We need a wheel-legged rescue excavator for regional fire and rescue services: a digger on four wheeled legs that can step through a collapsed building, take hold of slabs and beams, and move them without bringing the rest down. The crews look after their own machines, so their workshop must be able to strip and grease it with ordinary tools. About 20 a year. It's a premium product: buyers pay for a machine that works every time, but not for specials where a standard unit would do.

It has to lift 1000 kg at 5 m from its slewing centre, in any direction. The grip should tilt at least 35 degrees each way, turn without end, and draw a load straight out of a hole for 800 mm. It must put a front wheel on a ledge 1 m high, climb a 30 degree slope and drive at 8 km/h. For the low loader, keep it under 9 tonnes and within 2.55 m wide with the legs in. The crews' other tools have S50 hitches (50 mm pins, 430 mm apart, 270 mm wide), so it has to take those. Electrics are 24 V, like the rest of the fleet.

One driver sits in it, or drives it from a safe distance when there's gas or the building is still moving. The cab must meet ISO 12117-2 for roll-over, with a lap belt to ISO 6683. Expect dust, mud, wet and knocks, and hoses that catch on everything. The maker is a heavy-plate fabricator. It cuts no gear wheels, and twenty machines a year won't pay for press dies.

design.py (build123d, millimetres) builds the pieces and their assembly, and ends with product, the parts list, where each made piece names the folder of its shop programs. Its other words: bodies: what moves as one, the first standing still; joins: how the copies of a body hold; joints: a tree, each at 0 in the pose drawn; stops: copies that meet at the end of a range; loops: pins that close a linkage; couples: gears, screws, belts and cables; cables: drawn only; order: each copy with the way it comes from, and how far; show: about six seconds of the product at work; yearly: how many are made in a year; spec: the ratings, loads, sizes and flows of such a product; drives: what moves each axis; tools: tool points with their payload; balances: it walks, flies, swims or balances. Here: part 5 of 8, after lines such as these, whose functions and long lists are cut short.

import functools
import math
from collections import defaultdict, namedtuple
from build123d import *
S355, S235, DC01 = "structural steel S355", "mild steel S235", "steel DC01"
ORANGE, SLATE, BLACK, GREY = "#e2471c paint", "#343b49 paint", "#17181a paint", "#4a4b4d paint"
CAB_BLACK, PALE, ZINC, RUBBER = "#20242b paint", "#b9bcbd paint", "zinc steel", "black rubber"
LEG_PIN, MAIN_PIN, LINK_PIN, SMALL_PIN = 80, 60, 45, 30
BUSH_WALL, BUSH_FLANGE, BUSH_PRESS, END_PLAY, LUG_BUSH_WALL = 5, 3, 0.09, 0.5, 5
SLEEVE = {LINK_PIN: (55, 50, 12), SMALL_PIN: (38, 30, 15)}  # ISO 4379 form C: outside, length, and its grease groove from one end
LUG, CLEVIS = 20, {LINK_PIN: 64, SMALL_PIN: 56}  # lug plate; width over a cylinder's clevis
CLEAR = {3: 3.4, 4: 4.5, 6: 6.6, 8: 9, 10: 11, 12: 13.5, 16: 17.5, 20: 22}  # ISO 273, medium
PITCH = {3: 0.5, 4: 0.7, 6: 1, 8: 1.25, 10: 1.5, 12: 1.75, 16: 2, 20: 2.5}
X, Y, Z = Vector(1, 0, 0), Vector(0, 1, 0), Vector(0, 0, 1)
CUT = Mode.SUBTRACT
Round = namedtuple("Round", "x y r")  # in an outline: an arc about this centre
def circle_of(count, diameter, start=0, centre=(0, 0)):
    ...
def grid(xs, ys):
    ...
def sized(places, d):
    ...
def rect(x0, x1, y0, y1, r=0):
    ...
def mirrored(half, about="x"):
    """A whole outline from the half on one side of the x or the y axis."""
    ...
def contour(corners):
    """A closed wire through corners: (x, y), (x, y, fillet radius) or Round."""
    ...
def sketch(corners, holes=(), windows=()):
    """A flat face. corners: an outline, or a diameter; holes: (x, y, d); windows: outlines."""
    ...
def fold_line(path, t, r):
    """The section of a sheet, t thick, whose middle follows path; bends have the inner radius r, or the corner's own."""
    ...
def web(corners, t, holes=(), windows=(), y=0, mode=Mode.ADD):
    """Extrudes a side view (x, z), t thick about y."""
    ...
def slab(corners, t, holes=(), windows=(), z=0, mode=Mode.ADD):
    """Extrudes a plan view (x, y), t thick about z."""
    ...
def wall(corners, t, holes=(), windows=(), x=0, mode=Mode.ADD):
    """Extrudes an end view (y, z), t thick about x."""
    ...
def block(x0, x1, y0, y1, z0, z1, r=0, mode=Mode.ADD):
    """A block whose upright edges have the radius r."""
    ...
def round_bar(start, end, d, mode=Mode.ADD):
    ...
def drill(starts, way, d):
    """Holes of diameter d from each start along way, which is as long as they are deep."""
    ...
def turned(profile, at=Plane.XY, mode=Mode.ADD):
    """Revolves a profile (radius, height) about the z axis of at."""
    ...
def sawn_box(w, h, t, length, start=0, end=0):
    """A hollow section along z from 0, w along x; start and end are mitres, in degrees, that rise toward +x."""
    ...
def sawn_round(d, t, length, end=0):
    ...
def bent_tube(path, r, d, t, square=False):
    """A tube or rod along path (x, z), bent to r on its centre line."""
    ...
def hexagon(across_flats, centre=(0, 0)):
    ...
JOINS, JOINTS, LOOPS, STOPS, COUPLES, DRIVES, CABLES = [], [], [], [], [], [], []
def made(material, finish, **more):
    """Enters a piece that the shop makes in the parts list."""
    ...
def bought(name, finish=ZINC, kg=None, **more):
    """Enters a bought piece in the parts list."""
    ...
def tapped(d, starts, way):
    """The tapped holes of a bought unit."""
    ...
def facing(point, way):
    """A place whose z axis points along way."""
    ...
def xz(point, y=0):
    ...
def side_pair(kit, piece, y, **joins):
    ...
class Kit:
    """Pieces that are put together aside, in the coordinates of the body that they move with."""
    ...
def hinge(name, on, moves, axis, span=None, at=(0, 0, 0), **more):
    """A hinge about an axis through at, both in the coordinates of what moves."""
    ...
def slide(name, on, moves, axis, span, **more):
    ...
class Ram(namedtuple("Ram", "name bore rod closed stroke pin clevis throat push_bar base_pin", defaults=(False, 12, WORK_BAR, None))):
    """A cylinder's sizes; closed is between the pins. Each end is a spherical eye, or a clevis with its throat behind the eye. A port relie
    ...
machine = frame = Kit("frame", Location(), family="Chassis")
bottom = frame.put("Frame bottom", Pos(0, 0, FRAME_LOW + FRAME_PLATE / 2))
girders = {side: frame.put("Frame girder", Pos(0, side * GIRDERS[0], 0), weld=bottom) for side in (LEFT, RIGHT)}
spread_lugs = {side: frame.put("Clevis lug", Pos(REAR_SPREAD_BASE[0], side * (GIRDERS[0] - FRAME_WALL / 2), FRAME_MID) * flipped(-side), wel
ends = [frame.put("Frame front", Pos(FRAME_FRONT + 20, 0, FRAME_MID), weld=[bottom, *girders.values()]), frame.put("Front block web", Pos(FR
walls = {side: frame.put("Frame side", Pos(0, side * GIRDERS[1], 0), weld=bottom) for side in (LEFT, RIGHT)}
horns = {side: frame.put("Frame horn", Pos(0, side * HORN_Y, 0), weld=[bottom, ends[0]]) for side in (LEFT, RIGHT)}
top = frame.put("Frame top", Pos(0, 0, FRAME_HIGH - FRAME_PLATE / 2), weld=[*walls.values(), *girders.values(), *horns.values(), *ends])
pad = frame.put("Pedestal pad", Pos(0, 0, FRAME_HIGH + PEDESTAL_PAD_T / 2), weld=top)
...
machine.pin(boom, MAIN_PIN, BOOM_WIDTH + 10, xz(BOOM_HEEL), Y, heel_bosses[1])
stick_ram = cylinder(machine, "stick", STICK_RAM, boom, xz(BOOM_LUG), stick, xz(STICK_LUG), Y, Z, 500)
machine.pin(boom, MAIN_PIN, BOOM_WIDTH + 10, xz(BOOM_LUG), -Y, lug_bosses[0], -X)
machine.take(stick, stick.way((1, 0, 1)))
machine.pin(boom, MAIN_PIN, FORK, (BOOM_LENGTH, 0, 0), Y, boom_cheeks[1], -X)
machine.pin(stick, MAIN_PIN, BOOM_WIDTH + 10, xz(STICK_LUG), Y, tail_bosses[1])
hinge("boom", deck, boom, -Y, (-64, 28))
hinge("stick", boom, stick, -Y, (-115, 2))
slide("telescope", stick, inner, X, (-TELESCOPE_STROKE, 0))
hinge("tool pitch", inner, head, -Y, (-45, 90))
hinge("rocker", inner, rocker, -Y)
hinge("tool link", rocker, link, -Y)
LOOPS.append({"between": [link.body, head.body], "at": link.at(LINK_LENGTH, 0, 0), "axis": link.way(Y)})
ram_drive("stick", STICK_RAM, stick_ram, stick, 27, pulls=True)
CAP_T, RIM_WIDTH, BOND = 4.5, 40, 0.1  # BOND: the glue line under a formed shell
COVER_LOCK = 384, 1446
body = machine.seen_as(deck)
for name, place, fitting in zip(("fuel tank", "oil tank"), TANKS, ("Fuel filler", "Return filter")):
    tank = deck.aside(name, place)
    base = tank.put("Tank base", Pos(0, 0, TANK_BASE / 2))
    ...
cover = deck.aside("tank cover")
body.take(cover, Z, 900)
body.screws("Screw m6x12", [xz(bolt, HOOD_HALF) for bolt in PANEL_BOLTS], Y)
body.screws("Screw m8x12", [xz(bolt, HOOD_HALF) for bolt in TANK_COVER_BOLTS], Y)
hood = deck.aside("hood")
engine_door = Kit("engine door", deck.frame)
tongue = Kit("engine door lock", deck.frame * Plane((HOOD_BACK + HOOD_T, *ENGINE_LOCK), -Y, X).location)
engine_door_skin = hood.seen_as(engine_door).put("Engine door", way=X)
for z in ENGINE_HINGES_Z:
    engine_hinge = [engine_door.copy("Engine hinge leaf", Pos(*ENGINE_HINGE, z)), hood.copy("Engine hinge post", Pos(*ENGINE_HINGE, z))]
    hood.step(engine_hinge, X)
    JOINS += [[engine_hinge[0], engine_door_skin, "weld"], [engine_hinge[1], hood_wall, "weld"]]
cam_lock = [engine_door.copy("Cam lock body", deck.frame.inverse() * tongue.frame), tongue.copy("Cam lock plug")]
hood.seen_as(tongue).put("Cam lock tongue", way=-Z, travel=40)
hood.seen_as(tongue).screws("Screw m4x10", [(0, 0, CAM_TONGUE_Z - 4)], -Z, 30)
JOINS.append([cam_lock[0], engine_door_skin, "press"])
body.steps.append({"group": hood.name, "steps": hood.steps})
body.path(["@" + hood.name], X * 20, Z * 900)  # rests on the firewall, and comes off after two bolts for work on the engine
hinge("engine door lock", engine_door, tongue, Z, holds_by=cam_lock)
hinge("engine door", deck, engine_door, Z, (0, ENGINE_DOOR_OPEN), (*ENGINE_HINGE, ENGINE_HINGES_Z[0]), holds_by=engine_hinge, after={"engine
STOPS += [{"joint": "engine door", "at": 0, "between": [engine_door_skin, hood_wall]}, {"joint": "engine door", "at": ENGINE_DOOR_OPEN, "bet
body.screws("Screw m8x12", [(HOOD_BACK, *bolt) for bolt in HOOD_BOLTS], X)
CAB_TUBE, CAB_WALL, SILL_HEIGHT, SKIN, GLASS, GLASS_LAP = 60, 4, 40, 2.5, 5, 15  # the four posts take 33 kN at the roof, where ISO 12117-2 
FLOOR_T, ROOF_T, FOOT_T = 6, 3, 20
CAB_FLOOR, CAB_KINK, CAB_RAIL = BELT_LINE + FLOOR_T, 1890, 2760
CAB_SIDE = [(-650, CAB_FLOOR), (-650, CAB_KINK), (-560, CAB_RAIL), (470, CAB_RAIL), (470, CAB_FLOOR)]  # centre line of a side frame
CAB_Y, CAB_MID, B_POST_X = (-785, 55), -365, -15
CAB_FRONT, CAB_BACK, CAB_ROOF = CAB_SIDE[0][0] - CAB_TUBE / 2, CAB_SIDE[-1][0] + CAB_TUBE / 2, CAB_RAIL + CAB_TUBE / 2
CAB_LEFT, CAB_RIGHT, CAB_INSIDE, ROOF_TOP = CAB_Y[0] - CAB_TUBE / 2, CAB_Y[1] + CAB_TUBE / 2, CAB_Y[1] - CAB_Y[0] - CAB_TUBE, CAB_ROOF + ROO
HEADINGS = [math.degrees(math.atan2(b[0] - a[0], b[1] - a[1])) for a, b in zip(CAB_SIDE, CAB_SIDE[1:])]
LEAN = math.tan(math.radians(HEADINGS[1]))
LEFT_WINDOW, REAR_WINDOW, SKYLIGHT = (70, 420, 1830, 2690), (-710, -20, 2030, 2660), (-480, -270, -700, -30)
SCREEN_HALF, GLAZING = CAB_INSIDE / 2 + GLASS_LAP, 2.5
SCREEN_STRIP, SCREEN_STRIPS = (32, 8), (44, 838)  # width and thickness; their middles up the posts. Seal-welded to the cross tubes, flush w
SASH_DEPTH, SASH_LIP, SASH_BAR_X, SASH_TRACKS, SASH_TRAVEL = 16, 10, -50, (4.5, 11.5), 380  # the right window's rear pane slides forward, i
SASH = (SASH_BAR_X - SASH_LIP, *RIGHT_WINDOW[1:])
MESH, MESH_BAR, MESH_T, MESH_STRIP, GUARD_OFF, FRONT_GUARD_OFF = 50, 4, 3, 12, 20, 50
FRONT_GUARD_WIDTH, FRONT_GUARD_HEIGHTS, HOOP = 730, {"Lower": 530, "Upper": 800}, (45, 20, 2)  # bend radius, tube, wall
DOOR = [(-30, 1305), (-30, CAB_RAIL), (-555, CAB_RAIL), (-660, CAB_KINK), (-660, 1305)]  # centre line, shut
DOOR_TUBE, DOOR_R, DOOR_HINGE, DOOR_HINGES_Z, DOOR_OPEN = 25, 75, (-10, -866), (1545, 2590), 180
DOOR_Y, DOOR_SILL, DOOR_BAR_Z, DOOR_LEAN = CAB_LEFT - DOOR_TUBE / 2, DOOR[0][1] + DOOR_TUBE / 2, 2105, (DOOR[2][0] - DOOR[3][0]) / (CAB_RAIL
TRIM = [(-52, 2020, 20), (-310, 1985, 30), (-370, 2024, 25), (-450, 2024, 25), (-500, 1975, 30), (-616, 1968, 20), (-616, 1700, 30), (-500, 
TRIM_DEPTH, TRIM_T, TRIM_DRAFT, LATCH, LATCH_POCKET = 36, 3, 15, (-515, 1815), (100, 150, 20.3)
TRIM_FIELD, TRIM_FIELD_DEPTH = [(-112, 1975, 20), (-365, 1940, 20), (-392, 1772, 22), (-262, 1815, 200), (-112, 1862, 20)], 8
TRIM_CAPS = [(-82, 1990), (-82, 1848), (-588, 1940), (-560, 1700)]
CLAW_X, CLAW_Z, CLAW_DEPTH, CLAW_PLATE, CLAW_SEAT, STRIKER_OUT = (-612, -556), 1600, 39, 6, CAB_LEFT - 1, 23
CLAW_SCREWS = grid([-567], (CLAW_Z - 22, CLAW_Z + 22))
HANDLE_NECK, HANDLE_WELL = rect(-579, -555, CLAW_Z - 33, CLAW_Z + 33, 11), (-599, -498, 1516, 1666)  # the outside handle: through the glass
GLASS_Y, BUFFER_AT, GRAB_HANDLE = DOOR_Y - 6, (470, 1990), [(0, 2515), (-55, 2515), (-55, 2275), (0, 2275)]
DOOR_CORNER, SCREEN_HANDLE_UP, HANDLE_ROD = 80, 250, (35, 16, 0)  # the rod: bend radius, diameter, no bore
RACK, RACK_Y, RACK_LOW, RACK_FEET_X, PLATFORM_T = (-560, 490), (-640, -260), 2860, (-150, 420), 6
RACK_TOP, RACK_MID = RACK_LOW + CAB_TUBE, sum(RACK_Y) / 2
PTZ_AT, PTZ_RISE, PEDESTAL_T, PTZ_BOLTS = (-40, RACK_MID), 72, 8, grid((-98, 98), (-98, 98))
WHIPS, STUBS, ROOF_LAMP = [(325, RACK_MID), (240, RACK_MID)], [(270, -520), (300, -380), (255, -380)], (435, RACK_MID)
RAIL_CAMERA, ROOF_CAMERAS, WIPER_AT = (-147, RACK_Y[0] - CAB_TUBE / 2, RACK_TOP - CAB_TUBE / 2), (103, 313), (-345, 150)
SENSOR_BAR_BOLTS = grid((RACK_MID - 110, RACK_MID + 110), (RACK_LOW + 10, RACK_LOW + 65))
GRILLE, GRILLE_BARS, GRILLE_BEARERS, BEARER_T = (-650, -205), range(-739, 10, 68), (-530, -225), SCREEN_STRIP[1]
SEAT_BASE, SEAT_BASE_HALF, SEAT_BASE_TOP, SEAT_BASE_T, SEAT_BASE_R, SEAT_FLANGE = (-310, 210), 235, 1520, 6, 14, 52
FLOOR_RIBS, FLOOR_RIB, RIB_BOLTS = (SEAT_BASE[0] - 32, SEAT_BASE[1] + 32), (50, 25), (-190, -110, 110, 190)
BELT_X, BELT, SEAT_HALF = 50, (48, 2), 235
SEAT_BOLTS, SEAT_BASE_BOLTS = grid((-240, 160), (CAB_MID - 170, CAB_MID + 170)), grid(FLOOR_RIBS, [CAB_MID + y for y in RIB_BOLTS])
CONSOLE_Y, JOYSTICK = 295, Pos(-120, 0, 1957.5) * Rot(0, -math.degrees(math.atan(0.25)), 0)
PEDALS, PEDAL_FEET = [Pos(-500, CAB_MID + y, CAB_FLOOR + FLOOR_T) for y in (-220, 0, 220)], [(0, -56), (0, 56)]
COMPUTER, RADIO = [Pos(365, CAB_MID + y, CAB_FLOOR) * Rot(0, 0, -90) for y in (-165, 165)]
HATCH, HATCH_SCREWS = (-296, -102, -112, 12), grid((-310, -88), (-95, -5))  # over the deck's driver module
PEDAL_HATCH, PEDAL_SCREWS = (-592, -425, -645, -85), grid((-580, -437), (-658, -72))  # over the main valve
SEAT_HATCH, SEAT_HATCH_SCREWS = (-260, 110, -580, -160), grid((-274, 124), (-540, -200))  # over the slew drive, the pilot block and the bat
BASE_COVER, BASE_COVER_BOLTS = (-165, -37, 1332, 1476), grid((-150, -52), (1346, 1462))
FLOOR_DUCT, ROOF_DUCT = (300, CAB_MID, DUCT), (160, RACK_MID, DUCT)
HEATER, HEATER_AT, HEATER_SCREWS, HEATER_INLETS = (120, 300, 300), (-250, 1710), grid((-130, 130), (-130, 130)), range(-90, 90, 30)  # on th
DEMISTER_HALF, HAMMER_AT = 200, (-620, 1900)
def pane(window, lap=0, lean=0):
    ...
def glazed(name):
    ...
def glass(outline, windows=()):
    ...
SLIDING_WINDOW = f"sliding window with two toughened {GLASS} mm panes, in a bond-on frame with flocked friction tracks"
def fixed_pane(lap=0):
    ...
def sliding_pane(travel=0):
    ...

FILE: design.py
@bought(SLIDING_WINDOW, "clear", material="glass")
def make_right_glass():
    return glass(fixed_pane(-2))  # room for the sealant round its edge


@bought(SLIDING_WINDOW, "clear", material="glass")
def make_sliding_glass():
    x, z = SASH[0] + 45, sum(SASH[2:]) / 2
    with BuildPart() as p:
        web(sliding_pane(), GLASS)
        web(rect(x - 10, x + 10, z - 45, z + 45, 8), 16, y=-8)  # its bonded grip
    return p.part


@glazed("rear window")
def make_rear_glass():
    return glass(pane(REAR_WINDOW, GLASS_LAP))


@glazed("skylight")
def make_roof_glass():
    return glass(pane(SKYLIGHT, GLASS_LAP))


@glazed("lower windscreen")
def make_lower_windscreen():
    return glass(rect(-SCREEN_HALF, SCREEN_HALF, CAB_FLOOR + CAB_TUBE - GLASS_LAP, CAB_KINK - CAB_TUBE / 2 + GLASS_LAP, 10))


@glazed("upper windscreen")
def make_upper_windscreen():
    return glass(rect(-SCREEN_HALF, SCREEN_HALF, SCREEN_STRIPS[0] - 10, SCREEN_STRIPS[1] + 10, 10))


def door_opening(inset):
    inside = fold_line(DOOR, DOOR_TUBE + 2 * inset, DOOR_R - DOOR_TUBE / 2 - inset)[: len(DOOR)]
    return [(x, max(z, DOOR_SILL + DOOR_TUBE / 2 + inset), r) for x, z, r in inside]


@glazed("door")
def make_door_glass():
    return glass(door_opening(GLAZING), [rect(-582, -552, CLAW_Z - 36, CLAW_Z + 36, 14)])


@bought("glazing rubber for 5 mm glass, cut to length and bonded", RUBBER, material="rubber EPDM")
def make_door_glazing():
    with BuildPart() as p:
        web(door_opening(0), GLASS + 4, windows=[door_opening(GLAZING)])
    return p.part


Guard = namedtuple("Guard", "x0 x1 z0 z1 bolts lean_from lean tab well", defaults=(0, 0, 0, None))  # a strip along z0 and z1, with a bolt at each x in bolts
LEFT_GUARD = Guard(45, 440, 1785, 2735, (70, 415))
RIGHT_GUARD = Guard(-620, 450, 1745, 2735, (-490, -40, 420), 1795, LEAN)
REAR_GUARD = Guard(-740, 10, 1990, 2700, (-700, -30))  # the second way out, 690 x 630 to ISO 2867: four wing screws inside let this guard drop, and a hammer clears the pane
DOOR_GUARD = Guard(-650, -42, DOOR_SILL, CAB_RAIL, (-470, -120), CAB_KINK, DOOR_LEAN, well=HANDLE_WELL)
FRONT_GUARDS = {name: Guard(0, height, -FRONT_GUARD_WIDTH / 2, FRONT_GUARD_WIDTH / 2, (70, height - 70), tab=(CAB_Y[1] - CAB_Y[0] - FRONT_GUARD_WIDTH) / 2) for name, height in FRONT_GUARD_HEIGHTS.items()}


def guard_bolts(g):
    return grid(g.bolts, (g.z0 - g.tab, g.z1 + g.tab))


def window_guard(g):
    """A square grid cut from sheet."""
    edge = lambda z: g.x0 + max(0, (z - g.lean_from) * g.lean)
    across, up = (g.x1 - g.x0) / round((g.x1 - g.x0) / MESH), (g.z1 - g.z0) / round((g.z1 - g.z0) / MESH)
    cells = [rect(g.well[0] + MESH_BAR / 2, g.well[1] - MESH_BAR / 2, g.well[2] + MESH_BAR / 2, g.well[3] - MESH_BAR / 2)] if g.well else []
    for column, row in grid(range(round((g.x1 - g.x0) / across)), range(round((g.z1 - g.z0) / up))):
        low, high = max(g.z0 + row * up + MESH_BAR / 2, g.z0 + MESH_STRIP), min(g.z0 + (row + 1) * up - MESH_BAR / 2, g.z1 - MESH_STRIP)
        left, right = [max(g.x0 + column * across, edge(z)) + MESH_BAR / 2 for z in (low, high)], g.x0 + (column + 1) * across - MESH_BAR / 2
        if right - max(left) > 10 and not (g.well and g.well[0] < right - 10 < g.well[1] and g.well[2] < high - 10 < g.well[3]):
            cells.append([(left[0], low), (right, low), (right, high), (left[1], high)])
    tabs = lambda z, out: [corner for x in g.bolts[::-out] for corner in ((x + out * 14, z), (x + out * 14, z + out * g.tab, 10), (x - out * 14, z + out * g.tab, 10), (x - out * 14, z))] if g.tab else []
    low, high = g.z0 - MESH_STRIP, g.z1 + MESH_STRIP
    with BuildPart() as p:
        web([(g.x0 - 6, low, 10), *tabs(low, -1), (g.x1 + 6, low, 10), (g.x1 + 6, high, 10), *tabs(high, 1), (edge(high) - 6, high, 10), *[(g.x0 - 6, g.lean_from)] * (g.lean > 0)], MESH_T, sized(guard_bolts(g), CLEAR[8]), cells)
    return p.part


@made(S235, CAB_BLACK)
def make_left_guard():
    return window_guard(LEFT_GUARD)


@made(S235, CAB_BLACK)
def make_right_guard():
    return window_guard(RIGHT_GUARD)


@made(S235, CAB_BLACK)
def make_rear_guard():
    return window_guard(REAR_GUARD)


@made(S235, CAB_BLACK)
def make_door_guard():
    return window_guard(DOOR_GUARD)


@made(S235, GREY)
def make_lower_guard():
    return window_guard(FRONT_GUARDS["Lower"])


@made(S235, GREY)
def make_upper_guard():
    return window_guard(FRONT_GUARDS["Upper"])


def hoop_path(name):
    """Two of these U shapes frame a guard."""
    g = FRONT_GUARDS[name]
    return [(0, g.z1), (g.x1 / 2, g.z1), (g.x1 / 2, g.z0), (0, g.z0)]


@made(S235, GREY)
def make_lower_hoop():
    return bent_tube(hoop_path("Lower"), *HOOP)


@made(S235, GREY)
def make_upper_hoop():
    return bent_tube(hoop_path("Upper"), *HOOP)


# ---- Door, drawn shut
@made(S235, BLACK)
def make_door_frame():
    return bent_tube(DOOR, DOOR_R, DOOR_TUBE, 2, square=True)


@made(S235, BLACK)
def make_door_sill():
    return sawn_box(DOOR_TUBE, DOOR_TUBE, 2, DOOR[0][0] - DOOR[-1][0] - DOOR_TUBE)


DOOR_BAR = DOOR[0][0] - DOOR[3][0] - DOOR_LEAN * (DOOR_BAR_Z - CAB_KINK) - DOOR_TUBE / 2 * (1 + math.hypot(1, DOOR_LEAN))


@made(S235, GREY)
def make_door_bar():
    return sawn_round(12, 0, DOOR_BAR, -math.degrees(math.atan(DOOR_LEAN)))


def trim_body(inset):
    """The solid under the trim's face, or, set in by its wall, under its back; it stands toward +y, and is thinner in the latch's pocket."""
    width, height, deep = LATCH_POCKET
    side = inset / math.cos(math.radians(TRIM_DRAFT))
    with BuildPart() as p:
        extrude(Plane.XZ * Face(contour(TRIM).offset_2d(-side) if inset else contour(TRIM)), TRIM_DEPTH - inset, dir=Y, taper=TRIM_DRAFT)
        pocket = rect(LATCH[0] - width / 2 - side, LATCH[0] + width / 2 + side, LATCH[1] - height / 2 - side, LATCH[1] + height / 2 + side, 25 + side)
        extrude(Plane.XZ.offset(-TRIM_DEPTH) * sketch(pocket), deep + 0.9 * inset, dir=-Y, taper=TRIM_DRAFT, mode=CUT)
        field, slope, skin = contour(TRIM_FIELD), math.radians(2 * TRIM_DRAFT), 1.1 * inset  # the shallow field thins the sheet least
        extrude(Plane.XZ.offset(-TRIM_DEPTH) * Face(field.offset_2d(skin / math.cos(slope)) if inset else field), TRIM_FIELD_DEPTH + skin, dir=-Y, taper=math.degrees(slope), mode=CUT)
        fillet(p.faces().sort_by(Axis.Y)[-1].edges(), 6 - inset)
    return p.part


@made("ABS", "#a9abb0 plastic")
def make_door_trim():
    outer, inner = trim_body(0), trim_body(TRIM_T)
    with BuildPart() as p:
        add(outer)
        add(inner, mode=CUT)
    return p.part


@made(S235, BLACK)
def make_latch_plate():
    with BuildPart() as p:
        web(rect(DOOR[-1][0] + DOOR_TUBE / 2, CLAW_X[1] + 4, CLAW_Z - 40, CLAW_Z + 40), CLAW_PLATE, holes=sized(CLAW_SCREWS, CLEAR[6]))
    return p.part


@bought("rotary claw door latch for a 12 mm striker, 9 kN, with release cable", BLACK, 0.45)
def make_claw_latch():
    """Stands on y = 0; its mouth opens toward +y."""
    with BuildPart() as p:
        web(rect(*CLAW_X, CLAW_Z - 35, CLAW_Z + 35, 5), CLAW_DEPTH, holes=sized(CLAW_SCREWS, CLEAR[6]), y=CLAW_DEPTH / 2)
        block(CLAW_X[0], CLAW_X[0] + 34, STRIKER_OUT - 7.5, CLAW_DEPTH, CLAW_Z - 7.5, CLAW_Z + 7.5, mode=CUT)
    return p.part


@made(S355, CAB_BLACK)
def make_striker():
    return sawn_round(12, 0, 32)


@bought("release handle in a bonded bezel, for a cab door latch", "#8e9095 plastic", 0.08, material="PA6-GF30")
def make_door_latch():
    """The bezel lies on y = 0, and the handle in the pocket behind it."""
    x, z, deep = LATCH_POCKET[0] / 2, LATCH_POCKET[1] / 2, 20
    with BuildPart() as p:
        web(rect(-x - 20, x + 20, -z - 20, z + 20, 22), 3, windows=[rect(-x, x, -z, z, 25)], y=1.5)
        for screw in grid((-x - 5, x + 5), (-z - 5, z + 5)):
            round_bar(xz(screw, 3), xz(screw, 4.5), 9)
        web(rect(-x - 2, -30, -14, 14), 2, y=1)
        web(rect(-38, -22, -50, 50, 7), 12, y=16 - deep)
        web(rect(-36, 5, -14, 14, 8), 10, y=5 - deep)
    return p.part


@bought("self-adhesive screw cap 14", "#8e9095 plastic", 0.001, material="ABS")
def make_trim_cap():
    with BuildPart() as p:
        turned([(0, 0), (7, 0), (7, 3, 2.5), (0, 3)])
    return p.part


@bought("outside paddle handle with key lock and glass seal, for a rotary claw latch", BLACK, 0.5, threads=tapped(6, [xz(screw, CLAW_SEAT - CLAW_PLATE) for screw in CLAW_SCREWS], -Y * 14))
def make_outside_handle():
    """Its neck bears on the latch plate, and the claw's two screws draw it there."""
    plate, outside = CLAW_SEAT - CLAW_PLATE, GLASS_Y - GLASS / 2
    with BuildPart() as p:
        web(HANDLE_NECK, plate - outside, y=(plate + outside) / 2)
        web(rect(-588, -510, CLAW_Z - 62, CLAW_Z + 46, 14), 22, y=outside - 11)
        web(rect(-546, -517, CLAW_Z - 34, CLAW_Z + 36, 8), 16, y=outside - 14, mode=CUT)
        round_bar((-567, outside - 22, CLAW_Z - 44), (-567, outside - 25, CLAW_Z - 44), 20)
        drill([xz(screw, plate) for screw in CLAW_SCREWS], -Y * 14, 6)
    return p.part


@made(S235, CAB_BLACK)
def make_grab_handle():
    return bent_tube(GRAB_HANDLE, *HANDLE_ROD)


DOOR_HINGE_NAME = "weld-on torque hinge 20 x 120, 20 N m, with captive pin"


@bought(DOOR_HINGE_NAME, BLACK, 0.35, material=S235)
def make_hinge_post_half():
    with BuildPart() as p:
        for z in (-45, 45):
            slab([Round(0, 0, 10), (6, CAB_LEFT - DOOR_HINGE[1]), (-4, CAB_LEFT - DOOR_HINGE[1])], 29, z=z)
        round_bar((0, 0, -40), (0, 0, 40), 10)
    return p.part


@bought(DOOR_HINGE_NAME, BLACK, 0.25, material=S235)
def make_hinge_door_half():
    x, y = DOOR[0][0] - DOOR_HINGE[0], CAB_LEFT - DOOR_TUBE - DOOR_HINGE[1]
    with BuildPart() as p:
        slab([Round(0, 0, 10), (x + 8, y), (x - 6, y)], 60.6, holes=[(0, 0, 10.1)])
    return p.part


@bought("self-adhesive door buffer 50", RUBBER, 0.08, material="rubber EPDM")
def make_door_buffer():
    reach = 2 * (CAB_LEFT - DOOR_HINGE[1]) - DOOR_TUBE - GUARD_OFF - MESH_T - SKIN
    with BuildPart() as p:
        turned([(0, 0), (22, 0), (22, reach - 14), (28, reach - 10), (28, reach), (0, reach)])
    return p.part


# ---- Mirrors, wiper and roof gear
CLAMP_R = 17
MIRROR_THREAD = tapped(6, [(CLAMP_R, 0, 0)], -X * (CLAMP_R - 8))
MIRROR_ARM, MIRROR_POLE = [(0, 0), (130, 0), (130, 190)], [(0, 0), (-115, 0), (-115, 370), (-225, 470)]


@made(S235, BLACK)
def make_mirror_arm():
    return bent_tube(MIRROR_ARM, 40, 16, 0)


@made(S235, BLACK)
def make_mirror_pole():
    return bent_tube(MIRROR_POLE, 40, 16, 0)


def mirror_head(width, height):
    """Its socket lies along z; the glass faces -x."""
    with BuildPart() as p:
        wall(rect(-height / 2, height / 2, -width / 2, width / 2, width / 4), 45, x=-42.5)
        fillet(p.faces().sort_by(Axis.X)[-1].edges(), min(16, width / 6))
        slab([Round(0, 0, CLAMP_R), (-24, 14), (-24, -14)], 44, holes=[(0, 0, 16.1)])
        drill([(0, 0, 0)], X * CLAMP_R, 6)
    return p.part


@bought("rear-view mirror 160 x 280 with a set-screw socket for a 16 mm arm", "#5a5c62 plastic", 0.9, threads=MIRROR_THREAD)
def make_left_mirror():
    return mirror_head(160, 280)


@bought("kerb mirror 50 x 50 with a set-screw socket for a 16 mm arm", "#5a5c62 plastic", 0.12, threads=MIRROR_THREAD)
def make_kerb_mirror():
    return mirror_head(50, 50)


@bought("windscreen wiper 24 V 2 A with bonded motor housing", BLACK, 1.3)
def make_wiper():
    with BuildPart() as p:
        round_bar((0, 0, 0), (0, -30, 0), 44)
        web([Round(0, 0, 12), (6, 400), (-6, 400)], 8, y=-26)
        block(-6, 6, -22, 0, 130, 560)
    return p.part


@bought(f"cable grommet {DUCT}, bedded in sealant", RUBBER, 0.02, material="rubber EPDM")
def make_grommet():
    r = DUCT / 2
    with BuildPart() as p:
        turned([(r - 6, -8), (r - 0.1, -8), (r - 0.1, 0), (r + 6, 0), (r + 6, 4), (r - 6, 4, 2)])
    return p.part


@made(S355, CAB_BLACK)
def make_lifting_eye():
    with BuildPart() as p:
        web([(-45, 0), (45, 0), Round(0, 45, 28)], 12, holes=[(0, 45, 26)])
    return p.part


@made(S235, CAB_BLACK)
def make_grille_bar():
    with BuildPart() as p:
        web([(GRILLE[0], 0, 12), (GRILLE[1], 0), (GRILLE[1], 43, 12), (GRILLE[0], 43, 12)], 12)
    return p.part


@made(S355, CAB_BLACK)
def make_rack_foot():
    return sawn_box(CAB_TUBE, CAB_TUBE, CAB_WALL, RACK_LOW - ROOF_TOP)


@made(S355, SLATE)
def make_rack_rail():
    return sawn_box(CAB_TUBE, CAB_TUBE, CAB_WALL, RACK[1] - RACK[0])


@made(S235, SLATE)
def make_rack_platform():
    with BuildPart() as p:
        slab(rect(-200, RACK[1], RACK_Y[0] - 25, RACK_Y[1] + 25, 8), PLATFORM_T, holes=[*sized([*WHIPS, *STUBS, ROOF_LAMP], CLEAR[12]), ROOF_DUCT])
    return p.part


@made(S235, SLATE)
def make_rack_front():
    with BuildPart() as p:
        wall(rect(RACK_Y[0] - 32, RACK_Y[1] + 32, RACK_LOW - 8, RACK_LOW + 90, 8), PLATFORM_T, holes=[*sized(SENSOR_BAR_BOLTS, CLEAR[8]), (RACK_MID, RACK_LOW + 35, 24)])
    return p.part


@made(S235, SLATE)
def make_camera_pedestal():
    z = PTZ_RISE - PEDESTAL_T / 2
    with BuildPart() as p:
        wall(fold_line([(-170, 0), (-170, z), (170, z), (170, 0)], PEDESTAL_T, 10), 260)
        drill([(*bolt, PTZ_RISE) for bolt in PTZ_BOLTS], -Z * PEDESTAL_T, 8)
    return p.part


@bought("pan-tilt camera head 24 V 2.5 A, zoom and thermal cameras with lamp, Ethernet", "#eeeeea paint", 7)
def make_camera_head():
    with BuildPart() as p:
        block(-114, 114, -114, 114, 0, 10, 16)
        turned([(0, 10), (118, 10), (100, 100), (96, 102), (96, 108), (99, 110), (96, 135, 12), (62, 150), (0, 150)])
        turned([(0, 114), (100, 114, 96), (100, 316, 96), (0, 316)])
        for hand in (-1, 1):
            web([Round(0, 215, 52), (58, 125), (-58, 125)], 26, y=hand * 88)
            round_bar((0, hand * 100, 215), (0, hand * 106, 215), 60)
            round_bar((-70, hand * 34, 225), (-104, hand * 34, 225), 50)
            round_bar((-98, hand * 34, 225), (-104, hand * 34, 225), 40, CUT)
        drill([(*bolt, 0) for bolt in PTZ_BOLTS], Z * 10, CLEAR[8])
    return p.part


STUD_LENGTH = 20
STUD = [{"male": True, "d": 12, "pitch": PITCH[12], "from": [0, 0, 0], "to": [0, 0, -STUD_LENGTH]}]


def antenna(length, d):
    with BuildPart() as p:
        turned([(0, -STUD_LENGTH), (6, -STUD_LENGTH), (6, 0), (15, 0), (15, 0.25 * length), (d / 2, 0.25 * length + 8), (d / 2, length, 5), (0, length)])
    return p.part


@bought("microwave link antenna 1.4 GHz, 660 long, M12 stud", "black plastic", 0.4, threads=STUD)
def make_long_antenna():  # both alike
    return antenna(660, 20)


@bought("5G and remote-control antenna, 235 long, M12 stud", "black plastic", 0.15, threads=STUD)
def make_stub_antenna():
    return antenna(235, 22)


@bought("round LED work lamp 24 V 27 W, M12 stud", BLACK, 0.6, threads=STUD)
def make_roof_lamp():
    with BuildPart() as p:
        turned([(0, -STUD_LENGTH), (6, -STUD_LENGTH), (6, 0), (14, 0), (14, 40), (0, 40)])
        turned([(0, -24), (56, -24, 18), (56, 26, 5), (38, 26), (34, 18), (0, 18)], Plane((0, 0, 84), X, -Y))
    return p.part


@bought("self-adhesive side camera 24 V 0.2 A, Ethernet", BLACK, 0.15)
def make_side_camera():
    with BuildPart() as p:
        turned([(0, 0), (23, 0), (23, 40, 18), (0, 40)])
    return p.part


SENSOR_BAR = "front sensor bar 24 V 4 A: stereo camera, two LED lamps and six-gas detector"


@bought(SENSOR_BAR, SLATE, 5.8, threads=tapped(8, [(0, y, z) for y, z in SENSOR_BAR_BOLTS], -X * 16))
def make_sensor_bar():
    with BuildPart() as p:
        block(-115, 0, RACK_Y[0] - 30, RACK_Y[1] + 30, RACK_LOW - 8, RACK_LOW + 92, 10)
        block(-108, -8, RACK_Y[0] - 20, RACK_Y[0] + 70, RACK_LOW + 92, RACK_LOW + 140, 8)  # gas detector
        for y in (-45, 45):
            round_bar((-115, RACK_MID + y, RACK_LOW + 45), (-128, RACK_MID + y, RACK_LOW + 45), 42)
        drill([(0, y, z) for y, z in SENSOR_BAR_BOLTS], -X * 16, 8)
    return p.part


@bought(SENSOR_BAR, PALE, 0.4)
def make_front_lamp():
    with BuildPart() as p:
        wall(rect(-55, 55, -36, 36, 12), 16, x=-123)
    return p.part


# ---- Driver's place
@made(S355, BLACK)
def make_seat_base():
    (x0, x1), low, high = SEAT_BASE, CAB_FLOOR + SEAT_BASE_T / 2, SEAT_BASE_TOP - SEAT_BASE_T / 2
    with BuildPart() as p:
        web(fold_line([(x0 - SEAT_FLANGE, low), (x0, low), (x0, high), (x1, high), (x1, low), (x1 + SEAT_FLANGE, low)], SEAT_BASE_T, SEAT_BASE_R), 2 * SEAT_BASE_HALF, y=CAB_MID)
        drill([(*bolt, SEAT_BASE_TOP) for bolt in SEAT_BOLTS], -Z * SEAT_BASE_T, CLEAR[10])
        drill([(*bolt, CAB_FLOOR) for bolt in SEAT_BASE_BOLTS], Z * SEAT_BASE_T, CLEAR[10])
    return p.part


@made(S235, BLACK)
def make_seat_base_side():
    with BuildPart() as p:
        web(rect(SEAT_BASE[0] - SEAT_BASE_T / 2, SEAT_BASE[1] + SEAT_BASE_T / 2, CAB_FLOOR + 1, SEAT_BASE_TOP, SEAT_BASE_R + SEAT_BASE_T), 3, holes=sized(BASE_COVER_BOLTS, 6),
            windows=[rect(BASE_COVER[0] + 26, BASE_COVER[1] - 26, BASE_COVER[2] + 12, BASE_COVER[3] - 12, 10), *(rect(x, x + 12, 1350, 1450, 5) for x in range(-280, -180, 30))])
    return p.part


@made(S235, BLACK)
def make_seat_base_cover():
    with BuildPart() as p:
        web(rect(*BASE_COVER, 8), 2, holes=sized(BASE_COVER_BOLTS, CLEAR[6]))
    return p.part


STATION = "driver's station: suspension seat with ISO 6683 retracting lap belt, two consoles with CAN joysticks, lock lever, stop button, key selector and display, 24 V 2 A"


@bought(STATION, "#24262b plastic", 39.6, threads=tapped(10, [(x, y - CAB_MID, SEAT_BASE_TOP) for x, y in SEAT_BOLTS], Z * 20))
def make_seat():
    with BuildPart() as p:
        web([(-275, 1635, 30), (200, 1615, 20), (330, 2290, 40), (215, 2330, 40), (110, 1890, 200), (105, 1735, 30), (-285, 1760, 50)], 2 * SEAT_HALF)  # the cushion lies 455 over the floor and 1050 under the roof
        web([(235, 2360, 25), (320, 2345, 25), (335, 2570, 35), (235, 2580, 45)], 260)
        block(262, 282, -60, 60, 2270, 2370)
        for k in range(5):
            block(-270 + 14 * (k % 2), 180 - 14 * (k % 2), -200 + 14 * (k % 2), 200 - 14 * (k % 2), SEAT_BASE_TOP + 24 * k, SEAT_BASE_TOP + 24 * (k + 1), 40)  # bellows
        block(-190, 170, -CONSOLE_Y - 40, CONSOLE_Y + 40, 1676, 1707, 10)
        for hand in (-1, 1):
            block(BELT_X - 30, BELT_X + 30, *sorted((hand * SEAT_HALF, hand * (SEAT_HALF + 2 * BELT[1]))), 1676, 1707, mode=CUT)
        web([(-200, 1707), (-185, 1707), (-185, 1676), (-215, 1676), (-440, 1960), (-420, 1975)], 24, y=CONSOLE_Y)
        wall(rect(CONSOLE_Y - 95, CONSOLE_Y + 45, 1950, 2130, 14), 40, x=-430)  # the display, on its arm
        drill([(x, y - CAB_MID, SEAT_BASE_TOP) for x, y in SEAT_BOLTS], Z * 20, 10)
    return p.part


@bought(STATION, "#3a3c40 plastic", 1.1)
def make_seat_belt():
    """Buckled over the cushion; the retractor and the anchor sit on the seat's frame."""
    (width, t), anchor, lap = BELT, 1650, 1742
    with BuildPart() as p:
        wall(fold_line([(hand * (SEAT_HALF + t / 2), z) for hand, z in ((-1, anchor), (-1, lap), (1, lap), (1, anchor))], t, 1), width, x=BELT_X)
        web(rect(BELT_X - 36, BELT_X + 36, anchor - 26, anchor + 22, 10), 50, y=SEAT_HALF + 25)
        web(rect(BELT_X - 28, BELT_X + 28, anchor - 22, anchor + 16, 10), 5, y=-SEAT_HALF - 2.5)
        web(hexagon(17, (BELT_X, anchor - 6)), 8, y=-SEAT_HALF - 9)
        block(BELT_X - 30, BELT_X + 30, -190, -105, lap, lap + 22, 10)
    return p.part


@bought(STATION, "#b4b8ba plastic", 4)
def make_console():
    with BuildPart() as p:
        web([(-190, 1707, 15), (200, 1707, 15), (200, 1990, 25), (10, 1990, 60), (-230, 1930, 15)], 112)
        for screw in [(-113, 1892), (-84, 1918), (-82, 1811), (-33, 1731)]:
            round_bar(xz(screw, -57.5), xz(screw, 57.5), 9)
    return p.part


@bought(STATION, "black plastic", 0.9)
def make_joystick():
    with BuildPart() as p:
        turned([(0, 0), *[(r - 9 * k, 22 * k + z) for k in range(4) for r, z in ((52, 0), (52, 10), (40, 16))], (12, 88), (0, 88)])
        turned([(0, -10), (11, -10), (11, 40), (19, 50), (22, 130, 20), (29, 160, 12), (22, 185, 10), (0, 185)], Plane((0, 0, 82), z_dir=(-0.4, 0, 1)))
    return p.part


@bought(STATION, "#e8e8e4 paint", 0.6)
def make_lock_lever():
    lever, grip = bent_tube([(60, 1680), (-255, 1680), (-312, 1790), (-355, 1965)], 50, 20, 0), bent_tube([(-350, 1945), (-378, 2059), (-420, 2076)], 25, 32, 0)
    with BuildPart() as p:
        add([lever, grip])
    return p.part

@bought(STATION, "#c0281e plastic", 0.08)
def make_stop_button():
    with BuildPart() as p:
        turned([(0, 0), (12, 0), (12, 18), (20, 18), (20, 32, 8), (0, 32)])
    return p.part


@bought("electronic foot pedal, CAN", BLACK, 1.1)
def make_pedal():
    with BuildPart() as p:
        slab(rect(-60, 60, -68, 68, 8), CASE_FOOT_T, holes=sized(PEDAL_FEET, CLEAR[6]), z=CASE_FOOT_T / 2)
        web([(-40, CASE_FOOT_T), (45, CASE_FOOT_T), (45, 30), (105, 18), (108, 32), (-105, 105), (-110, 92), (-40, 62)], 76)
    return p.part


@bought("rugged computer with 24 to 12 V converter, Ethernet switch and data logger, 60 W", "aluminium", 3.5)
def make_computer():
    return cased(85, 4)


@bought("radio unit 12 V 3 A: 5G router and microwave link", "aluminium", 2)
def make_radio():
    return cased(60, 3)


@bought("cab heater 5 kW with fresh-air blower 24 V 6 A, 300 m3/h, dust filter, water valve and fan switch", "black plastic", 5.5, threads=tapped(6, [(0, *screw) for screw in HEATER_SCREWS], -X * 14))
def make_heater():
    """Its back lies on x = 0; two vents and two knobs stand on top."""
    deep, y, z = HEATER[0], HEATER[1] / 2, HEATER[2] / 2
    with BuildPart() as p:
        wall(rect(-y, y, -z, z, 12), deep, x=-deep / 2)
        for across, d in ((-105, 65), (-25, 65), (55, 30), (110, 30)):
            round_bar((-deep / 2, across, z), (-deep / 2, across, z + 20), d)
        drill([(0, *screw) for screw in HEATER_SCREWS], -X * 14, 6)
    return p.part


@bought("bond-on demister nozzle 400, for a 40 mm air hose", "black plastic", 0.2, material="ABS")
def make_demister():
    with BuildPart() as p:
        web([(0, -22), (50, -22, 12), (50, 22, 12), (18, 45), (0, 45)], 2 * DEMISTER_HALF)
        block(4, 14, 10 - DEMISTER_HALF, DEMISTER_HALF - 10, 0, 45, mode=CUT)
    return p.part


@bought("emergency hammer with belt cutter, in a self-adhesive clip", "#c0281e plastic", 0.16)
def make_escape_hammer():
    with BuildPart() as p:
        wall(rect(-22, 22, -70, 50, 8), 12, x=-6)
        round_bar((-20, 0, -85), (-20, 0, 70), 22)
        turned(mirrored([(0, 42), (13, 26)]), Plane((-20, 0, 70), X, Y))
    return p.part


@bought("wing screw DIN 316 M8 x 20", ZINC, 0.024, threads=[{"male": True, "d": 8, "pitch": PITCH[8], "from": [0, 0, 0], "to": [0, 0, -20]}])
def make_wing_screw():
    with BuildPart() as p:
        turned([(0, -20), (3.4, -20), (4, -19.4), (4, 0), (8, 0), (6.2, 10), (0, 10)])
        web(mirrored([(6, 2), Round(14, 14.5, 5.5), (4, 9)], "y"), 3)
    return p.part


station = deck.aside("cab floor")
cab_floor = station.put("Cab floor", Pos(0, 0, CAB_FLOOR - FLOOR_T / 2))
for x in FLOOR_RIBS:
    station.put("Floor rib", Pos(x, CAB_MID, BELT_LINE), -Z, weld=cab_floor)
station.put("Grommet", Pos(*FLOOR_DUCT[:2], CAB_FLOOR), glue=cab_floor)
station.bolt_down("Pedal plate", Pos(0, 0, CAB_FLOOR), PEDAL_SCREWS, FLOOR_T, "Screw m6x12")
station.bolt_down("Seat hatch", Pos(0, 0, CAB_FLOOR), SEAT_HATCH_SCREWS, 3, "Screw m6x12")
for piece, place, feet in [("Computer", COMPUTER, CASE_FEET), ("Radio", RADIO, CASE_FEET), *(("Pedal", pedal, PEDAL_FEET) for pedal in PEDALS)]:
    station.bolt_down(piece, place, feet, CASE_FOOT_T, "Screw m6x12")
station.path([station.copy("Floor hatch", Pos(0, 0, CAB_FLOOR))], Z * 8, X * 40, Z * 300)
station.screws("Screw m6x12", [(*screw, CAB_FLOOR + 3) for screw in HATCH_SCREWS], Z, 45)
seat = deck.aside("seat")
side_pair(seat.seen_from(Pos(0, CAB_MID, 0)), "Seat base side", SEAT_BASE_HALF + 1.5, weld=seat.put("Seat base"))
centred = seat.seen_from(Pos(0, CAB_MID, 0))
centred.step([centred.copy("Seat"), centred.copy("Seat belt"), *(centred.copy(piece, Pos(0, hand * CONSOLE_Y, 0) * place) for hand in (-1, 1) for piece, place in (("Console", Location()), ("Joystick", JOYSTICK))),
              centred.copy("Lock lever", Pos(0, -CONSOLE_Y - 50, 0)), centred.copy("Stop button", Pos(100, CONSOLE_Y, 1990))], Z)
seat.screws("Bolt m10x25", [(*bolt, SEAT_BASE_TOP - SEAT_BASE_T) for bolt in SEAT_BOLTS], -Z)
for out in (Y, -Y):
    centred.put("Seat base cover", Pos(out * (SEAT_BASE_HALF + 4)), out)
    centred.screws("Screw m6x12", [xz(bolt, out.Y * (SEAT_BASE_HALF + 5)) for bolt in BASE_COVER_BOLTS], out)
station.take(seat)
station.screws("Screw m10x30", [(*bolt, CAB_FLOOR + SEAT_BASE_T) for bolt in SEAT_BASE_BOLTS], Z, 110, lambda at: [Y * math.copysign(400, at.Y - CAB_MID)])

cab = Kit("cab", deck.frame, deck.body, "Cab")
SIDE_TUBES = ("Lower front post", "Upper front post", "Roof rail", "Rear post")
CROSS_TUBES = [((CAB_SIDE[0][0], CAB_FLOOR + CAB_TUBE / 2), 0), (CAB_SIDE[1], 0), ((CAB_SIDE[2][0] + 6, CAB_RAIL), 2), ((RACK_FEET_X[0], CAB_RAIL), 2), (CAB_SIDE[3], 2), ((CAB_SIDE[4][0], CAB_FLOOR + CAB_TUBE / 2), 3)]
posts, sills = {}, {}
for y, name in zip(CAB_Y, SIDE_NAME.values()):
    side_frame = cab.aside(f"{name} side frame", Pos(0, y, 0))
    sills[y] = side_frame.put("Cab sill", Pos(CAB_FRONT + CAB_TUBE, 0, CAB_FLOOR + SILL_HEIGHT / 2) * Rot(0, 90, 0))
    posts[y] = []
    for k, piece in enumerate(SIDE_TUBES):
        posts[y].append(side_frame.put(piece, Pos(*xz(CAB_SIDE[k])) * Rot(0, HEADINGS[k], 0), Y, weld=posts[y][-1:] + [sills[y]] * (k in (0, 3))))
    if y == CAB_Y[0]:
        door_post = side_frame.put("Door post", Pos(B_POST_X, 0, CAB_FLOOR + SILL_HEIGHT), Y, weld=[sills[y], posts[y][2]])
    cab.take(side_frame, Y)
    if y == CAB_Y[0]:
        cross = [cab.put("Cab cross tube", Plane(xz(at, y + CAB_TUBE / 2), X, Y).location, Y, weld=posts[y][k]) for at, k in CROSS_TUBES]
JOINS += [[tube, posts[CAB_Y[1]][k], "weld"] for tube, (_, k) in zip(cross, CROSS_TUBES)]
for x, y in CAB_POSTS:
    cab.put("Cab foot", Pos(x, y, CAB_FLOOR + FOOT_T / 2), -Z, weld=[sills[min(CAB_Y, key=lambda side_y: abs(side_y - y))], cross[0 if x < 0 else -1]])
cab.put("Grab handle", Pos(B_POST_X - CAB_TUBE / 2, CAB_Y[0] + 10, 0), -X, 100, weld=door_post)
left_posts, right_posts = posts.values()
cab.put("Door corner", Pos(B_POST_X - CAB_TUBE / 2, CAB_LEFT + 3 * CAB_WALL, CAB_ROOF - CAB_TUBE), -Y, weld=[door_post, left_posts[2]])
roof = cab.put("Cab roof", Pos(0, 0, CAB_ROOF + ROOF_T / 2), weld=[left_posts[2], right_posts[2], *cross[2:5]])
for x, y in grid((-510, 445), (CAB_Y[0] - 12, CAB_Y[1] + 12)):
    cab.put("Lifting eye", Pos(x, y, ROOF_TOP), weld=roof)
fittings = []
for name, face, g, tubes in (("Left", Pos(0, CAB_LEFT - SKIN, 0), LEFT_GUARD, [door_post, *left_posts[2:]]), ("Rear", Pos(CAB_BACK + SKIN, 0, 0) * Rot(0, 0, 90), REAR_GUARD, [left_posts[3], right_posts[3]]),
                             ("Right", Pos(0, CAB_RIGHT + SKIN, 0), RIGHT_GUARD, right_posts)):
    outside, out = cab.seen_from(face), Y if name == "Right" else -Y
    skin = outside.put(f"{name} skin", Pos(out * (-SKIN / 2)), out, weld=tubes)
    if g != REAR_GUARD:
        outside.stand_offs(8, GUARD_OFF, [xz(bolt) for bolt in guard_bolts(g)], out, skin)
    fittings.append((name, outside, out, g, skin))
fronts = {"Lower": cab.seen_from(Pos(CAB_FRONT, CAB_MID, 0)), "Upper": cab.seen_from(Pos(*xz(CAB_SIDE[1], CAB_MID)) * Rot(0, HEADINGS[1], 0) * Pos(-CAB_TUBE / 2, 0, 0))}
strips = [fronts["Upper"].put("Screen strip", Pos(0, 0, up), -X, weld=[tube, left_posts[1], right_posts[1]]) for up, tube in zip(SCREEN_STRIPS, cross[1:3])]
fronts["Upper"].put("Grab handle", Pos(CAB_TUBE / 2, -CAB_INSIDE / 2, SCREEN_HANDLE_UP - GRAB_HANDLE[-1][1]) * Rot(0, 0, -90), Y, 100, weld=left_posts[1])
FRONT_GUARD_LOW = {"Lower": 1320, "Upper": 12}
for k, (name, front) in enumerate(fronts.items()):
    for up, y in guard_bolts(FRONT_GUARDS[name]):
        front.stand_offs(8, FRONT_GUARD_OFF, [(0, y, FRONT_GUARD_LOW[name] + up)], -X, (left_posts if y < 0 else right_posts)[k])
arm_place = Plane((0, CAB_Y[0] - CAB_MID, 660), -X, -Y).location
fronts["Upper"].put("Mirror arm", arm_place, -X, weld=left_posts[1])
pole_place = Pos(CAB_FRONT, CAB_Y[1] + 21, 1650)
cab.put("Mirror pole", pole_place, -X, weld=right_posts[0])
cab.put("Roof glass", Pos(0, 0, ROOF_TOP + GLASS / 2) * Rot(-90, 0, 0), glue=roof)
cab.put("Grommet", Pos(*ROOF_DUCT[:2], ROOF_TOP), glue=roof)
bearers = [cab.put("Screen strip", Pos(x, CAB_MID, ROOF_TOP) * Rot(0, -90, 0), weld=roof) for x in GRILLE_BEARERS]
for y in GRILLE_BARS:
    cab.put("Grille bar", Pos(0, y, ROOF_TOP + BEARER_T), weld=bearers)
rack = cab.aside("roof rack")
platform = rack.put("Rack platform", Pos(0, 0, RACK_TOP + PLATFORM_T / 2))
rails = [rack.put("Rack rail", Pos(RACK[0], y, RACK_TOP - CAB_TUBE / 2) * Rot(0, 90, 0), -Z, weld=platform) for y in RACK_Y]
JOINS += [[rack.put("Rack foot", Pos(x, y, ROOF_TOP), -Z, weld=rail), roof, "weld"] for x in RACK_FEET_X for y, rail in zip(RACK_Y, rails)]
rack.put("Rack front", Pos(RACK[0] - PLATFORM_T / 2, 0, 0), -X, weld=rails)
rack.put("Grommet", Pos(*ROOF_DUCT[:2], RACK_TOP + PLATFORM_T), glue=platform)
rack.put("Camera pedestal", Pos(*PTZ_AT, RACK_TOP + PLATFORM_T), weld=platform)
cab.take(rack)

door = Kit("door", deck.frame * Pos(*DOOR_HINGE) * Rot(0, 0, DOOR_OPEN) * Pos(-DOOR_HINGE[0], -DOOR_HINGE[1]), family="Cab")
door_frame = door.put("Door frame", Pos(0, DOOR_Y, 0))
door_sill = door.put("Door sill", Pos(DOOR[-1][0] + DOOR_TUBE / 2, DOOR_Y, DOOR_SILL) * Rot(0, 90, 0), Y, weld=door_frame)
door.put("Door bar", Plane((DOOR[0][0] - DOOR_TUBE / 2, DOOR_Y + 5, DOOR_BAR_Z), Z, -X).location, Y, weld=door_frame)
door.put("Latch plate", Pos(0, CLAW_SEAT - CLAW_PLATE / 2, 0), Y, weld=door_frame)
cab.put("Striker", facing((CAB_FRONT + CAB_TUBE, CLAW_SEAT + STRIKER_OUT, CLAW_Z), X), X, 100, weld=left_posts[0])
for bolt in guard_bolts(DOOR_GUARD):
    door.stand_offs(8, GUARD_OFF, [xz(bolt, CAB_LEFT - DOOR_TUBE)], -Y, door_sill if bolt[1] == DOOR_SILL else door_frame)
for z in DOOR_HINGES_Z:
    halves = [door.copy("Hinge door half", Pos(*DOOR_HINGE, z)), cab.copy("Hinge post half", Pos(*DOOR_HINGE, z))]
    door.step(halves, -Y)
    JOINS += [[halves[0], door_frame, "weld"], [halves[1], door_post, "weld"]]
glazing = door.put("Door glazing", Pos(0, GLASS_Y, 0), -Y, glue=[door_frame, door_sill])
trim = door.put("Door trim", Pos(0, GLASS_Y + GLASS / 2 + BOND, 0), Y, glue=door.put("Door glass", Pos(0, GLASS_Y, 0), -Y, glue=glazing))
trim_face = GLASS_Y + GLASS / 2 + 2 * BOND + TRIM_DEPTH
door.put("Door latch", Pos(*xz(LATCH, trim_face)), Y, glue=trim)
for cap in TRIM_CAPS:
    door.put("Trim cap", facing(xz(cap, trim_face), Y), Y, glue=trim)
door.put("Outside handle", way=-Y)
door.put("Claw latch", Pos(0, CLAW_SEAT, 0), Y)
door.screws("Screw m6x55", [xz(screw, CLAW_SEAT + CLAW_DEPTH) for screw in CLAW_SCREWS], Y)
door_guard = door.put("Door guard", Pos(0, CAB_LEFT - DOOR_TUBE - GUARD_OFF - MESH_T / 2, 0), -Y)
door.screws("Bolt m8x20", [xz(bolt, CAB_LEFT - DOOR_TUBE - GUARD_OFF - MESH_T) for bolt in guard_bolts(DOOR_GUARD)], -Y, 30)

for name, outside, out, g, skin in fittings:
    if g == RIGHT_GUARD:
        sash = Kit("sliding window", outside.frame * Pos(SASH_BAR_X, SASH_TRACKS[0], SASH[2]))
        sash_parts = [sash.copy("Sliding glass", Pos(-SASH_BAR_X, 0, -SASH[2])), outside.copy("Sash frame")]
        fixed_glass = outside.copy("Right glass", Pos(0, SASH_TRACKS[1], 0))
        outside.step([*sash_parts, fixed_glass], out)
        JOINS += [[sash_parts[1], skin, "glue"], [fixed_glass, sash_parts[1], "glue"]]
    else:
        outside.put(f"{name} glass", Pos(out * (GLASS / 2)), out, glue=skin)
    feet, mesh_place = [Vector(xz(bolt)) for bolt in guard_bolts(g)], Pos(out * (GUARD_OFF + MESH_T / 2))
    if g == REAR_GUARD:
        guard = outside.aside("rear guard")
        mesh = guard.put("Rear guard", mesh_place)
        for foot in feet:
            guard.put(f"Cab stand off m8x{GUARD_OFF}", facing(foot + out * GUARD_OFF, -out), -out, 60, weld=mesh)
        outside.take(guard, out, 100)
        outside.screws("Wing screw", [foot - out * SKIN for foot in feet], -out, 120, lambda at: [X * (CAB_MID - at.X), -Z * 1600])
    else:
        outside.put(f"{name} guard", mesh_place, out)
        outside.screws("Bolt m8x20", [foot + out * (GUARD_OFF + MESH_T) for foot in feet], out, 30)
cab.put("Escape hammer", Pos(CAB_BACK, *HAMMER_AT), -X, 100, glue=fittings[1][4])
heater = cab.seen_from(Pos(CAB_BACK, *HEATER_AT))
heater.put("Heater", way=-X)
heater.screws("Screw m6x12", [(SKIN, *screw) for screw in HEATER_SCREWS], X)
demister = cab.seen_from(Pos(CAB_FRONT + CAB_TUBE, CAB_MID, CAB_KINK))
demister.put("Demister", way=X, travel=100, glue=cross[1])
buffer = cab.put("Door buffer", facing(xz(BUFFER_AT, CAB_LEFT - SKIN), -Y), -Y, glue=fittings[0][4])
for k, (name, front) in enumerate(fronts.items()):
    screen = front.put(f"{name} windscreen", Pos(-GLASS / 2, 0, 0) * Rot(0, 0, 90), -X, glue=[left_posts[k], right_posts[k], *(cross[:2], strips)[k]])
    if name == "Upper":
        front.put("Wiper", Pos(-GLASS, *WIPER_AT) * Rot(0, 0, -90), -X, glue=screen)
    guard = front.aside(f"{name.lower()} front guard", Plane((-FRONT_GUARD_OFF - MESH_T / 2, 0, FRONT_GUARD_LOW[name]), Z, -Y).location)
    mesh = guard.put(f"{name} guard")
    for turn in (0, 180):
        guard.put(f"{name} hoop", Pos(FRONT_GUARD_HEIGHTS[name] / 2, (MESH_T + HOOP[1]) / 2, 0) * Rot(0, turn, 0), Y, weld=mesh)
    front.take(guard, -X, 200)
    front.seen_as(guard).screws("Bolt m8x20", [xz(bolt, MESH_T / 2) for bolt in guard_bolts(FRONT_GUARDS[name])], Y, 30)
pole_end = Vector(xz(MIRROR_POLE[-1])) - Vector(xz(MIRROR_POLE[-2]))
for piece, holder in (("Left mirror", fronts["Upper"].seen_from(arm_place * Pos(*xz(MIRROR_ARM[-1])) * Pos(0, 0, -30))), ("Kerb mirror", cab.seen_from(pole_place * Plane(xz(MIRROR_POLE[-1]), Y, pole_end).offset(-24).location))):
    holder.put(piece)
    holder.screws("Screw m6x12", [(20, 0, 0)], X, 20)
cab.bolt_down("Camera head", Pos(*PTZ_AT, RACK_TOP + PLATFORM_T + PTZ_RISE), PTZ_BOLTS, 10, "Bolt m8x20")
for piece, spot in [("Roof lamp", ROOF_LAMP), *(("Long antenna", spot) for spot in WHIPS), *(("Stub antenna", spot) for spot in STUBS)]:
    cab.put(piece, Pos(*spot, RACK_TOP + PLATFORM_T), travel=40)
    cab.screws("Nut m12", [(*spot, RACK_TOP)], -Z, 25)
bar = cab.seen_from(Pos(RACK[0] - PLATFORM_T, 0, 0))
sensors = [bar.copy("Sensor bar"), *(bar.copy("Front lamp", Pos(0, RACK_MID + y, RACK_LOW + 42)) for y in (-145, 145))]
bar.step(sensors, -X)
JOINS += [[part, sensors[0], "glue"] for part in sensors[1:]]
cab.screws("Bolt m8x20", [(RACK[0], *bolt) for bolt in SENSOR_BAR_BOLTS], X, 30)
cab.put("Side camera", facing(RAIL_CAMERA, -Y), -Y, glue=rails[0])
for x in ROOF_CAMERAS:
    cab.put("Side camera", Pos(x, CAB_Y[0], ROOF_TOP), glue=roof)

body.take(station, Z, 1900)
body.take(cab, Z, 1900)  # cab and floor lift off after four screws; three hatches in the floor reach the valves and the slew drive
body.screws("Screw m16x70", [(*spot, CAB_FLOOR + FOOT_T) for spot in CAB_POSTS], Z, 1000, lambda at: [X * (-350 - at.X), -Y * 1000])
panel = deck.aside("left panel", Pos(0, HOOD_T / 2 - HOOD_HALF, 0))
left_panel = panel.put("Left panel")
panel.put("Cover lock", facing(xz(COVER_LOCK, -HOOD_T / 2), -Y), -Y, press=left_panel)
body.take(panel, -Y)
body.screws("Screw m6x12", [xz(bolt, -HOOD_HALF) for bolt in PANEL_BOLTS], -Y)
body.take(door, -Y)
hinge("door", deck, door, Z, (-DOOR_OPEN, 0), (*DOOR_HINGE, DOOR_HINGES_Z[0]), holds_by=halves)  # 40 N m against 13 from its weight on a slope of 10 degrees; shut, the claw holds it
slide("sliding window", deck, sash, -X, (0, SASH_TRAVEL), holds_by=sash_parts)
STOPS += [{"joint": "sliding window", "at": end, "between": sash_parts} for end in (0, SASH_TRAVEL)]
STOPS += [{"joint": "door", "at": 0, "between": [door_guard, buffer]}, {"joint": "door", "at": -DOOR_OPEN, "between": [door_frame, left_posts[0]]}]

# ======================================================================== wrist: x forward from the tool pin. It tilts about x and turns about z
HEAD_ENDS, HEAD_FLOOR, HEAD_HALF, TILT_Z, ROLL_X, TILT_RANGE = (25, 505), -100, NOSE_GAP / 2 + LUG, -238, 225, 40
HEAD_BASE_T = 30  # the head is open at the top, so its base takes the tilt cylinders' twist
TILT_RAM_X, TILT_RAM_Y, TRUNNION_Z, TILT_LUG_Z = 168, 230, -70, -345
TRUNNION_HALF, TRUNNION_T, TRUNNION_BOLTS, TRUNNION_DOWEL_Z = 45, 30, (-86, -34), -60
TRUNNION_OFFSET, TRUNNION_REACH, TRUNNION_R = TRUNNION_HALF + END_PLAY + TRUNNION_T / 2, TILT_RAM_Y - HEAD_HALF, 40
TRUNNION_SEAT, TRUNNION_NIPPLE = SLEEVE[SMALL_PIN][0], (0, TRUNNION_REACH + TRUNNION_R, 0)  # a greased bronze sleeve in each plate
TILT_RAM = Ram("Tilt cylinder", 63, 35, 100, 320, SMALL_PIN, True)
TILT_BAR = 170  # relief valves on both sides of each tilt cylinder guard the head and the tool pin
TILT_FORK = round(3 * LUG + BUSH_FLANGE + 2 * END_PLAY)  # each end of the gear case hangs between two lugs
CASE_ENDS = (HEAD_ENDS[0] + LUG + BUSH_FLANGE + END_PLAY, HEAD_ENDS[1] - LUG - BUSH_FLANGE - END_PLAY)
CASE_HALF, CASE_LOW, CASE_HIGH = 170, -415, -305  # the gear case's outside, and its room's floor and ceiling
CASE_FLOOR_T, COUPLER_T = 30, 25  # these two plates bear the tool's moment when it pries
CASE_BOTTOM = CASE_LOW - CASE_FLOOR_T
WEAR_RING, WEAR_RING_T, NECK_D, NECK_SEAT, ROLL_PLAY = 208, 15, 140, 160, 0.2
WORM_MODULE, WORM_D, WORM_LENGTH, WHEEL_TEETH, WHEEL_WIDTH, WORM_BACKLASH = 6, 80, 130, 46, 70, 0.8  # DIN 3996: 440 MPa on the flanks at the rated torque and 500 at the peak, where CuSn12Ni bears 520; 70 MPa of shear at the roots, against 100
WHEEL_LOW, WHEEL_SPIGOT, WHEEL_RING_T, STEM_D = CASE_LOW + WEAR_RING_T, 70, 8, 50
WHEEL_SCREWS, WHEEL_DOWELS = circle_of(8, 105), circle_of(4, 105, 22.5)  # the dowels take the torque, and spring to suit holes that are drilled apart; the screws, of grade 12.9, the hanging load and the tool's moment
LEAD_ANGLE = math.degrees(math.atan(WORM_MODULE / WORM_D))
WHEEL_MODULE = WORM_MODULE / math.cos(math.radians(LEAD_ANGLE))
WORM_LEAD, WORM_AT = math.pi * WHEEL_MODULE, (ROLL_X + (WHEEL_MODULE * WHEEL_TEETH + WORM_D) / 2, WHEEL_LOW + WHEEL_WIDTH / 2)
WHEEL_R, WHEEL_CENTRES = WHEEL_MODULE * WHEEL_TEETH / 2, WORM_AT[0] - ROLL_X
WHEEL_OUTSIDE, WHEEL_THROAT, HOB_R = WHEEL_R + 1.5 * WORM_MODULE, WORM_D / 2 - WORM_MODULE, WORM_D / 2 + 1.2 * WORM_MODULE  # radii; the last two about the worm's axis
WORM_NECK, WORM_SHOULDER, WORM_END, WORM_TANG = 47, CASE_HALF - LUG, CASE_HALF + 12, (14, 22)
WORM_SEAT, WORM_FLANGE, WORM_FLANGE_T, WORM_BOLTS = 96, 140, 15, circle_of(4, 120, 45)
TAPER_BEARING, CUP_SHOULDER = (30, 72, 20.75), 58  # 31306: bore, outside and width

LID_BOLTS, SWIVEL_FEET = grid((95, 185, 275), (10 - CASE_HALF, CASE_HALF - 10)), [(ROLL_X + x, y) for x, y in grid((-25, 25), (-62, 62))]
WRIST_VALVE_BOLTS, WRIST_MANIFOLD, WRIST_MANIFOLD_SIZE, WRIST_PORT_ROWS = grid((-105, 105), (-385, -335)), (352, 112), (124, 60, 60), (44, 16)
WRIST_MANIFOLD_SINK = 22, 8  # the bolts' counterbores, and the floor under them
WRIST_MODULE = Plane((CASE_ENDS[1], 0, -360), -Y, X).location
COUPLER_TOP = CASE_BOTTOM - WEAR_RING_T - ROLL_PLAY
COUPLER_LOW, COUPLER_ENDS, COUPLER_FOOT = COUPLER_TOP - COUPLER_T, (-275, 260), -620
COUPLER_WIDTH, HITCH_X, HITCH_Z, HITCH_D, HITCH_PLAY = 270, 215, -545, 50, 0.3  # S50 hitch: 50 pins, 430 apart, 270 wide
COUPLER_HALF = COUPLER_WIDTH / 2 - 2
WEDGE_ANGLE, WEDGE_Y, WEDGE_TIP, WEDGE_HEEL, WEDGE_SOLE, WEDGE_GUIDE_X, YOKE_X = 6, 90, -248, -150, -605, -170, -95
LOCK_FEET, LOCK_Z, LOCK_OPEN, LOCK_SPARE = grid((-20, 130), (-55, 55)), -560, 70, 10  # the spare stroke takes up wear
JAW_HOSE_Z = COUPLER_LOW - 24
STEM_TANG = (20, 8, 10)  # half length, half width and depth: the lock cylinder turns the swivel's stem by it
RING_COLLAR, WORM_SPIGOT = (NECK_SEAT - 0.3, 9), WORM_SEAT - 0.06
TRUNNION_THREAD, LID_THREAD, SPINDLE_THREAD = (16, 26), (10, 24), (12, 28)  # size and depth
DOWEL_D, DOWEL_LENGTH, DOWEL_DEPTH = 16, 50, 30
DOWEL_WALL, DOWEL_SLOT, DOWEL_LEAD = 3, 1.5, (0.5, 2)  # spring pins to ISO 8752, 16.5 to 16.8 across when free, for holes of H12
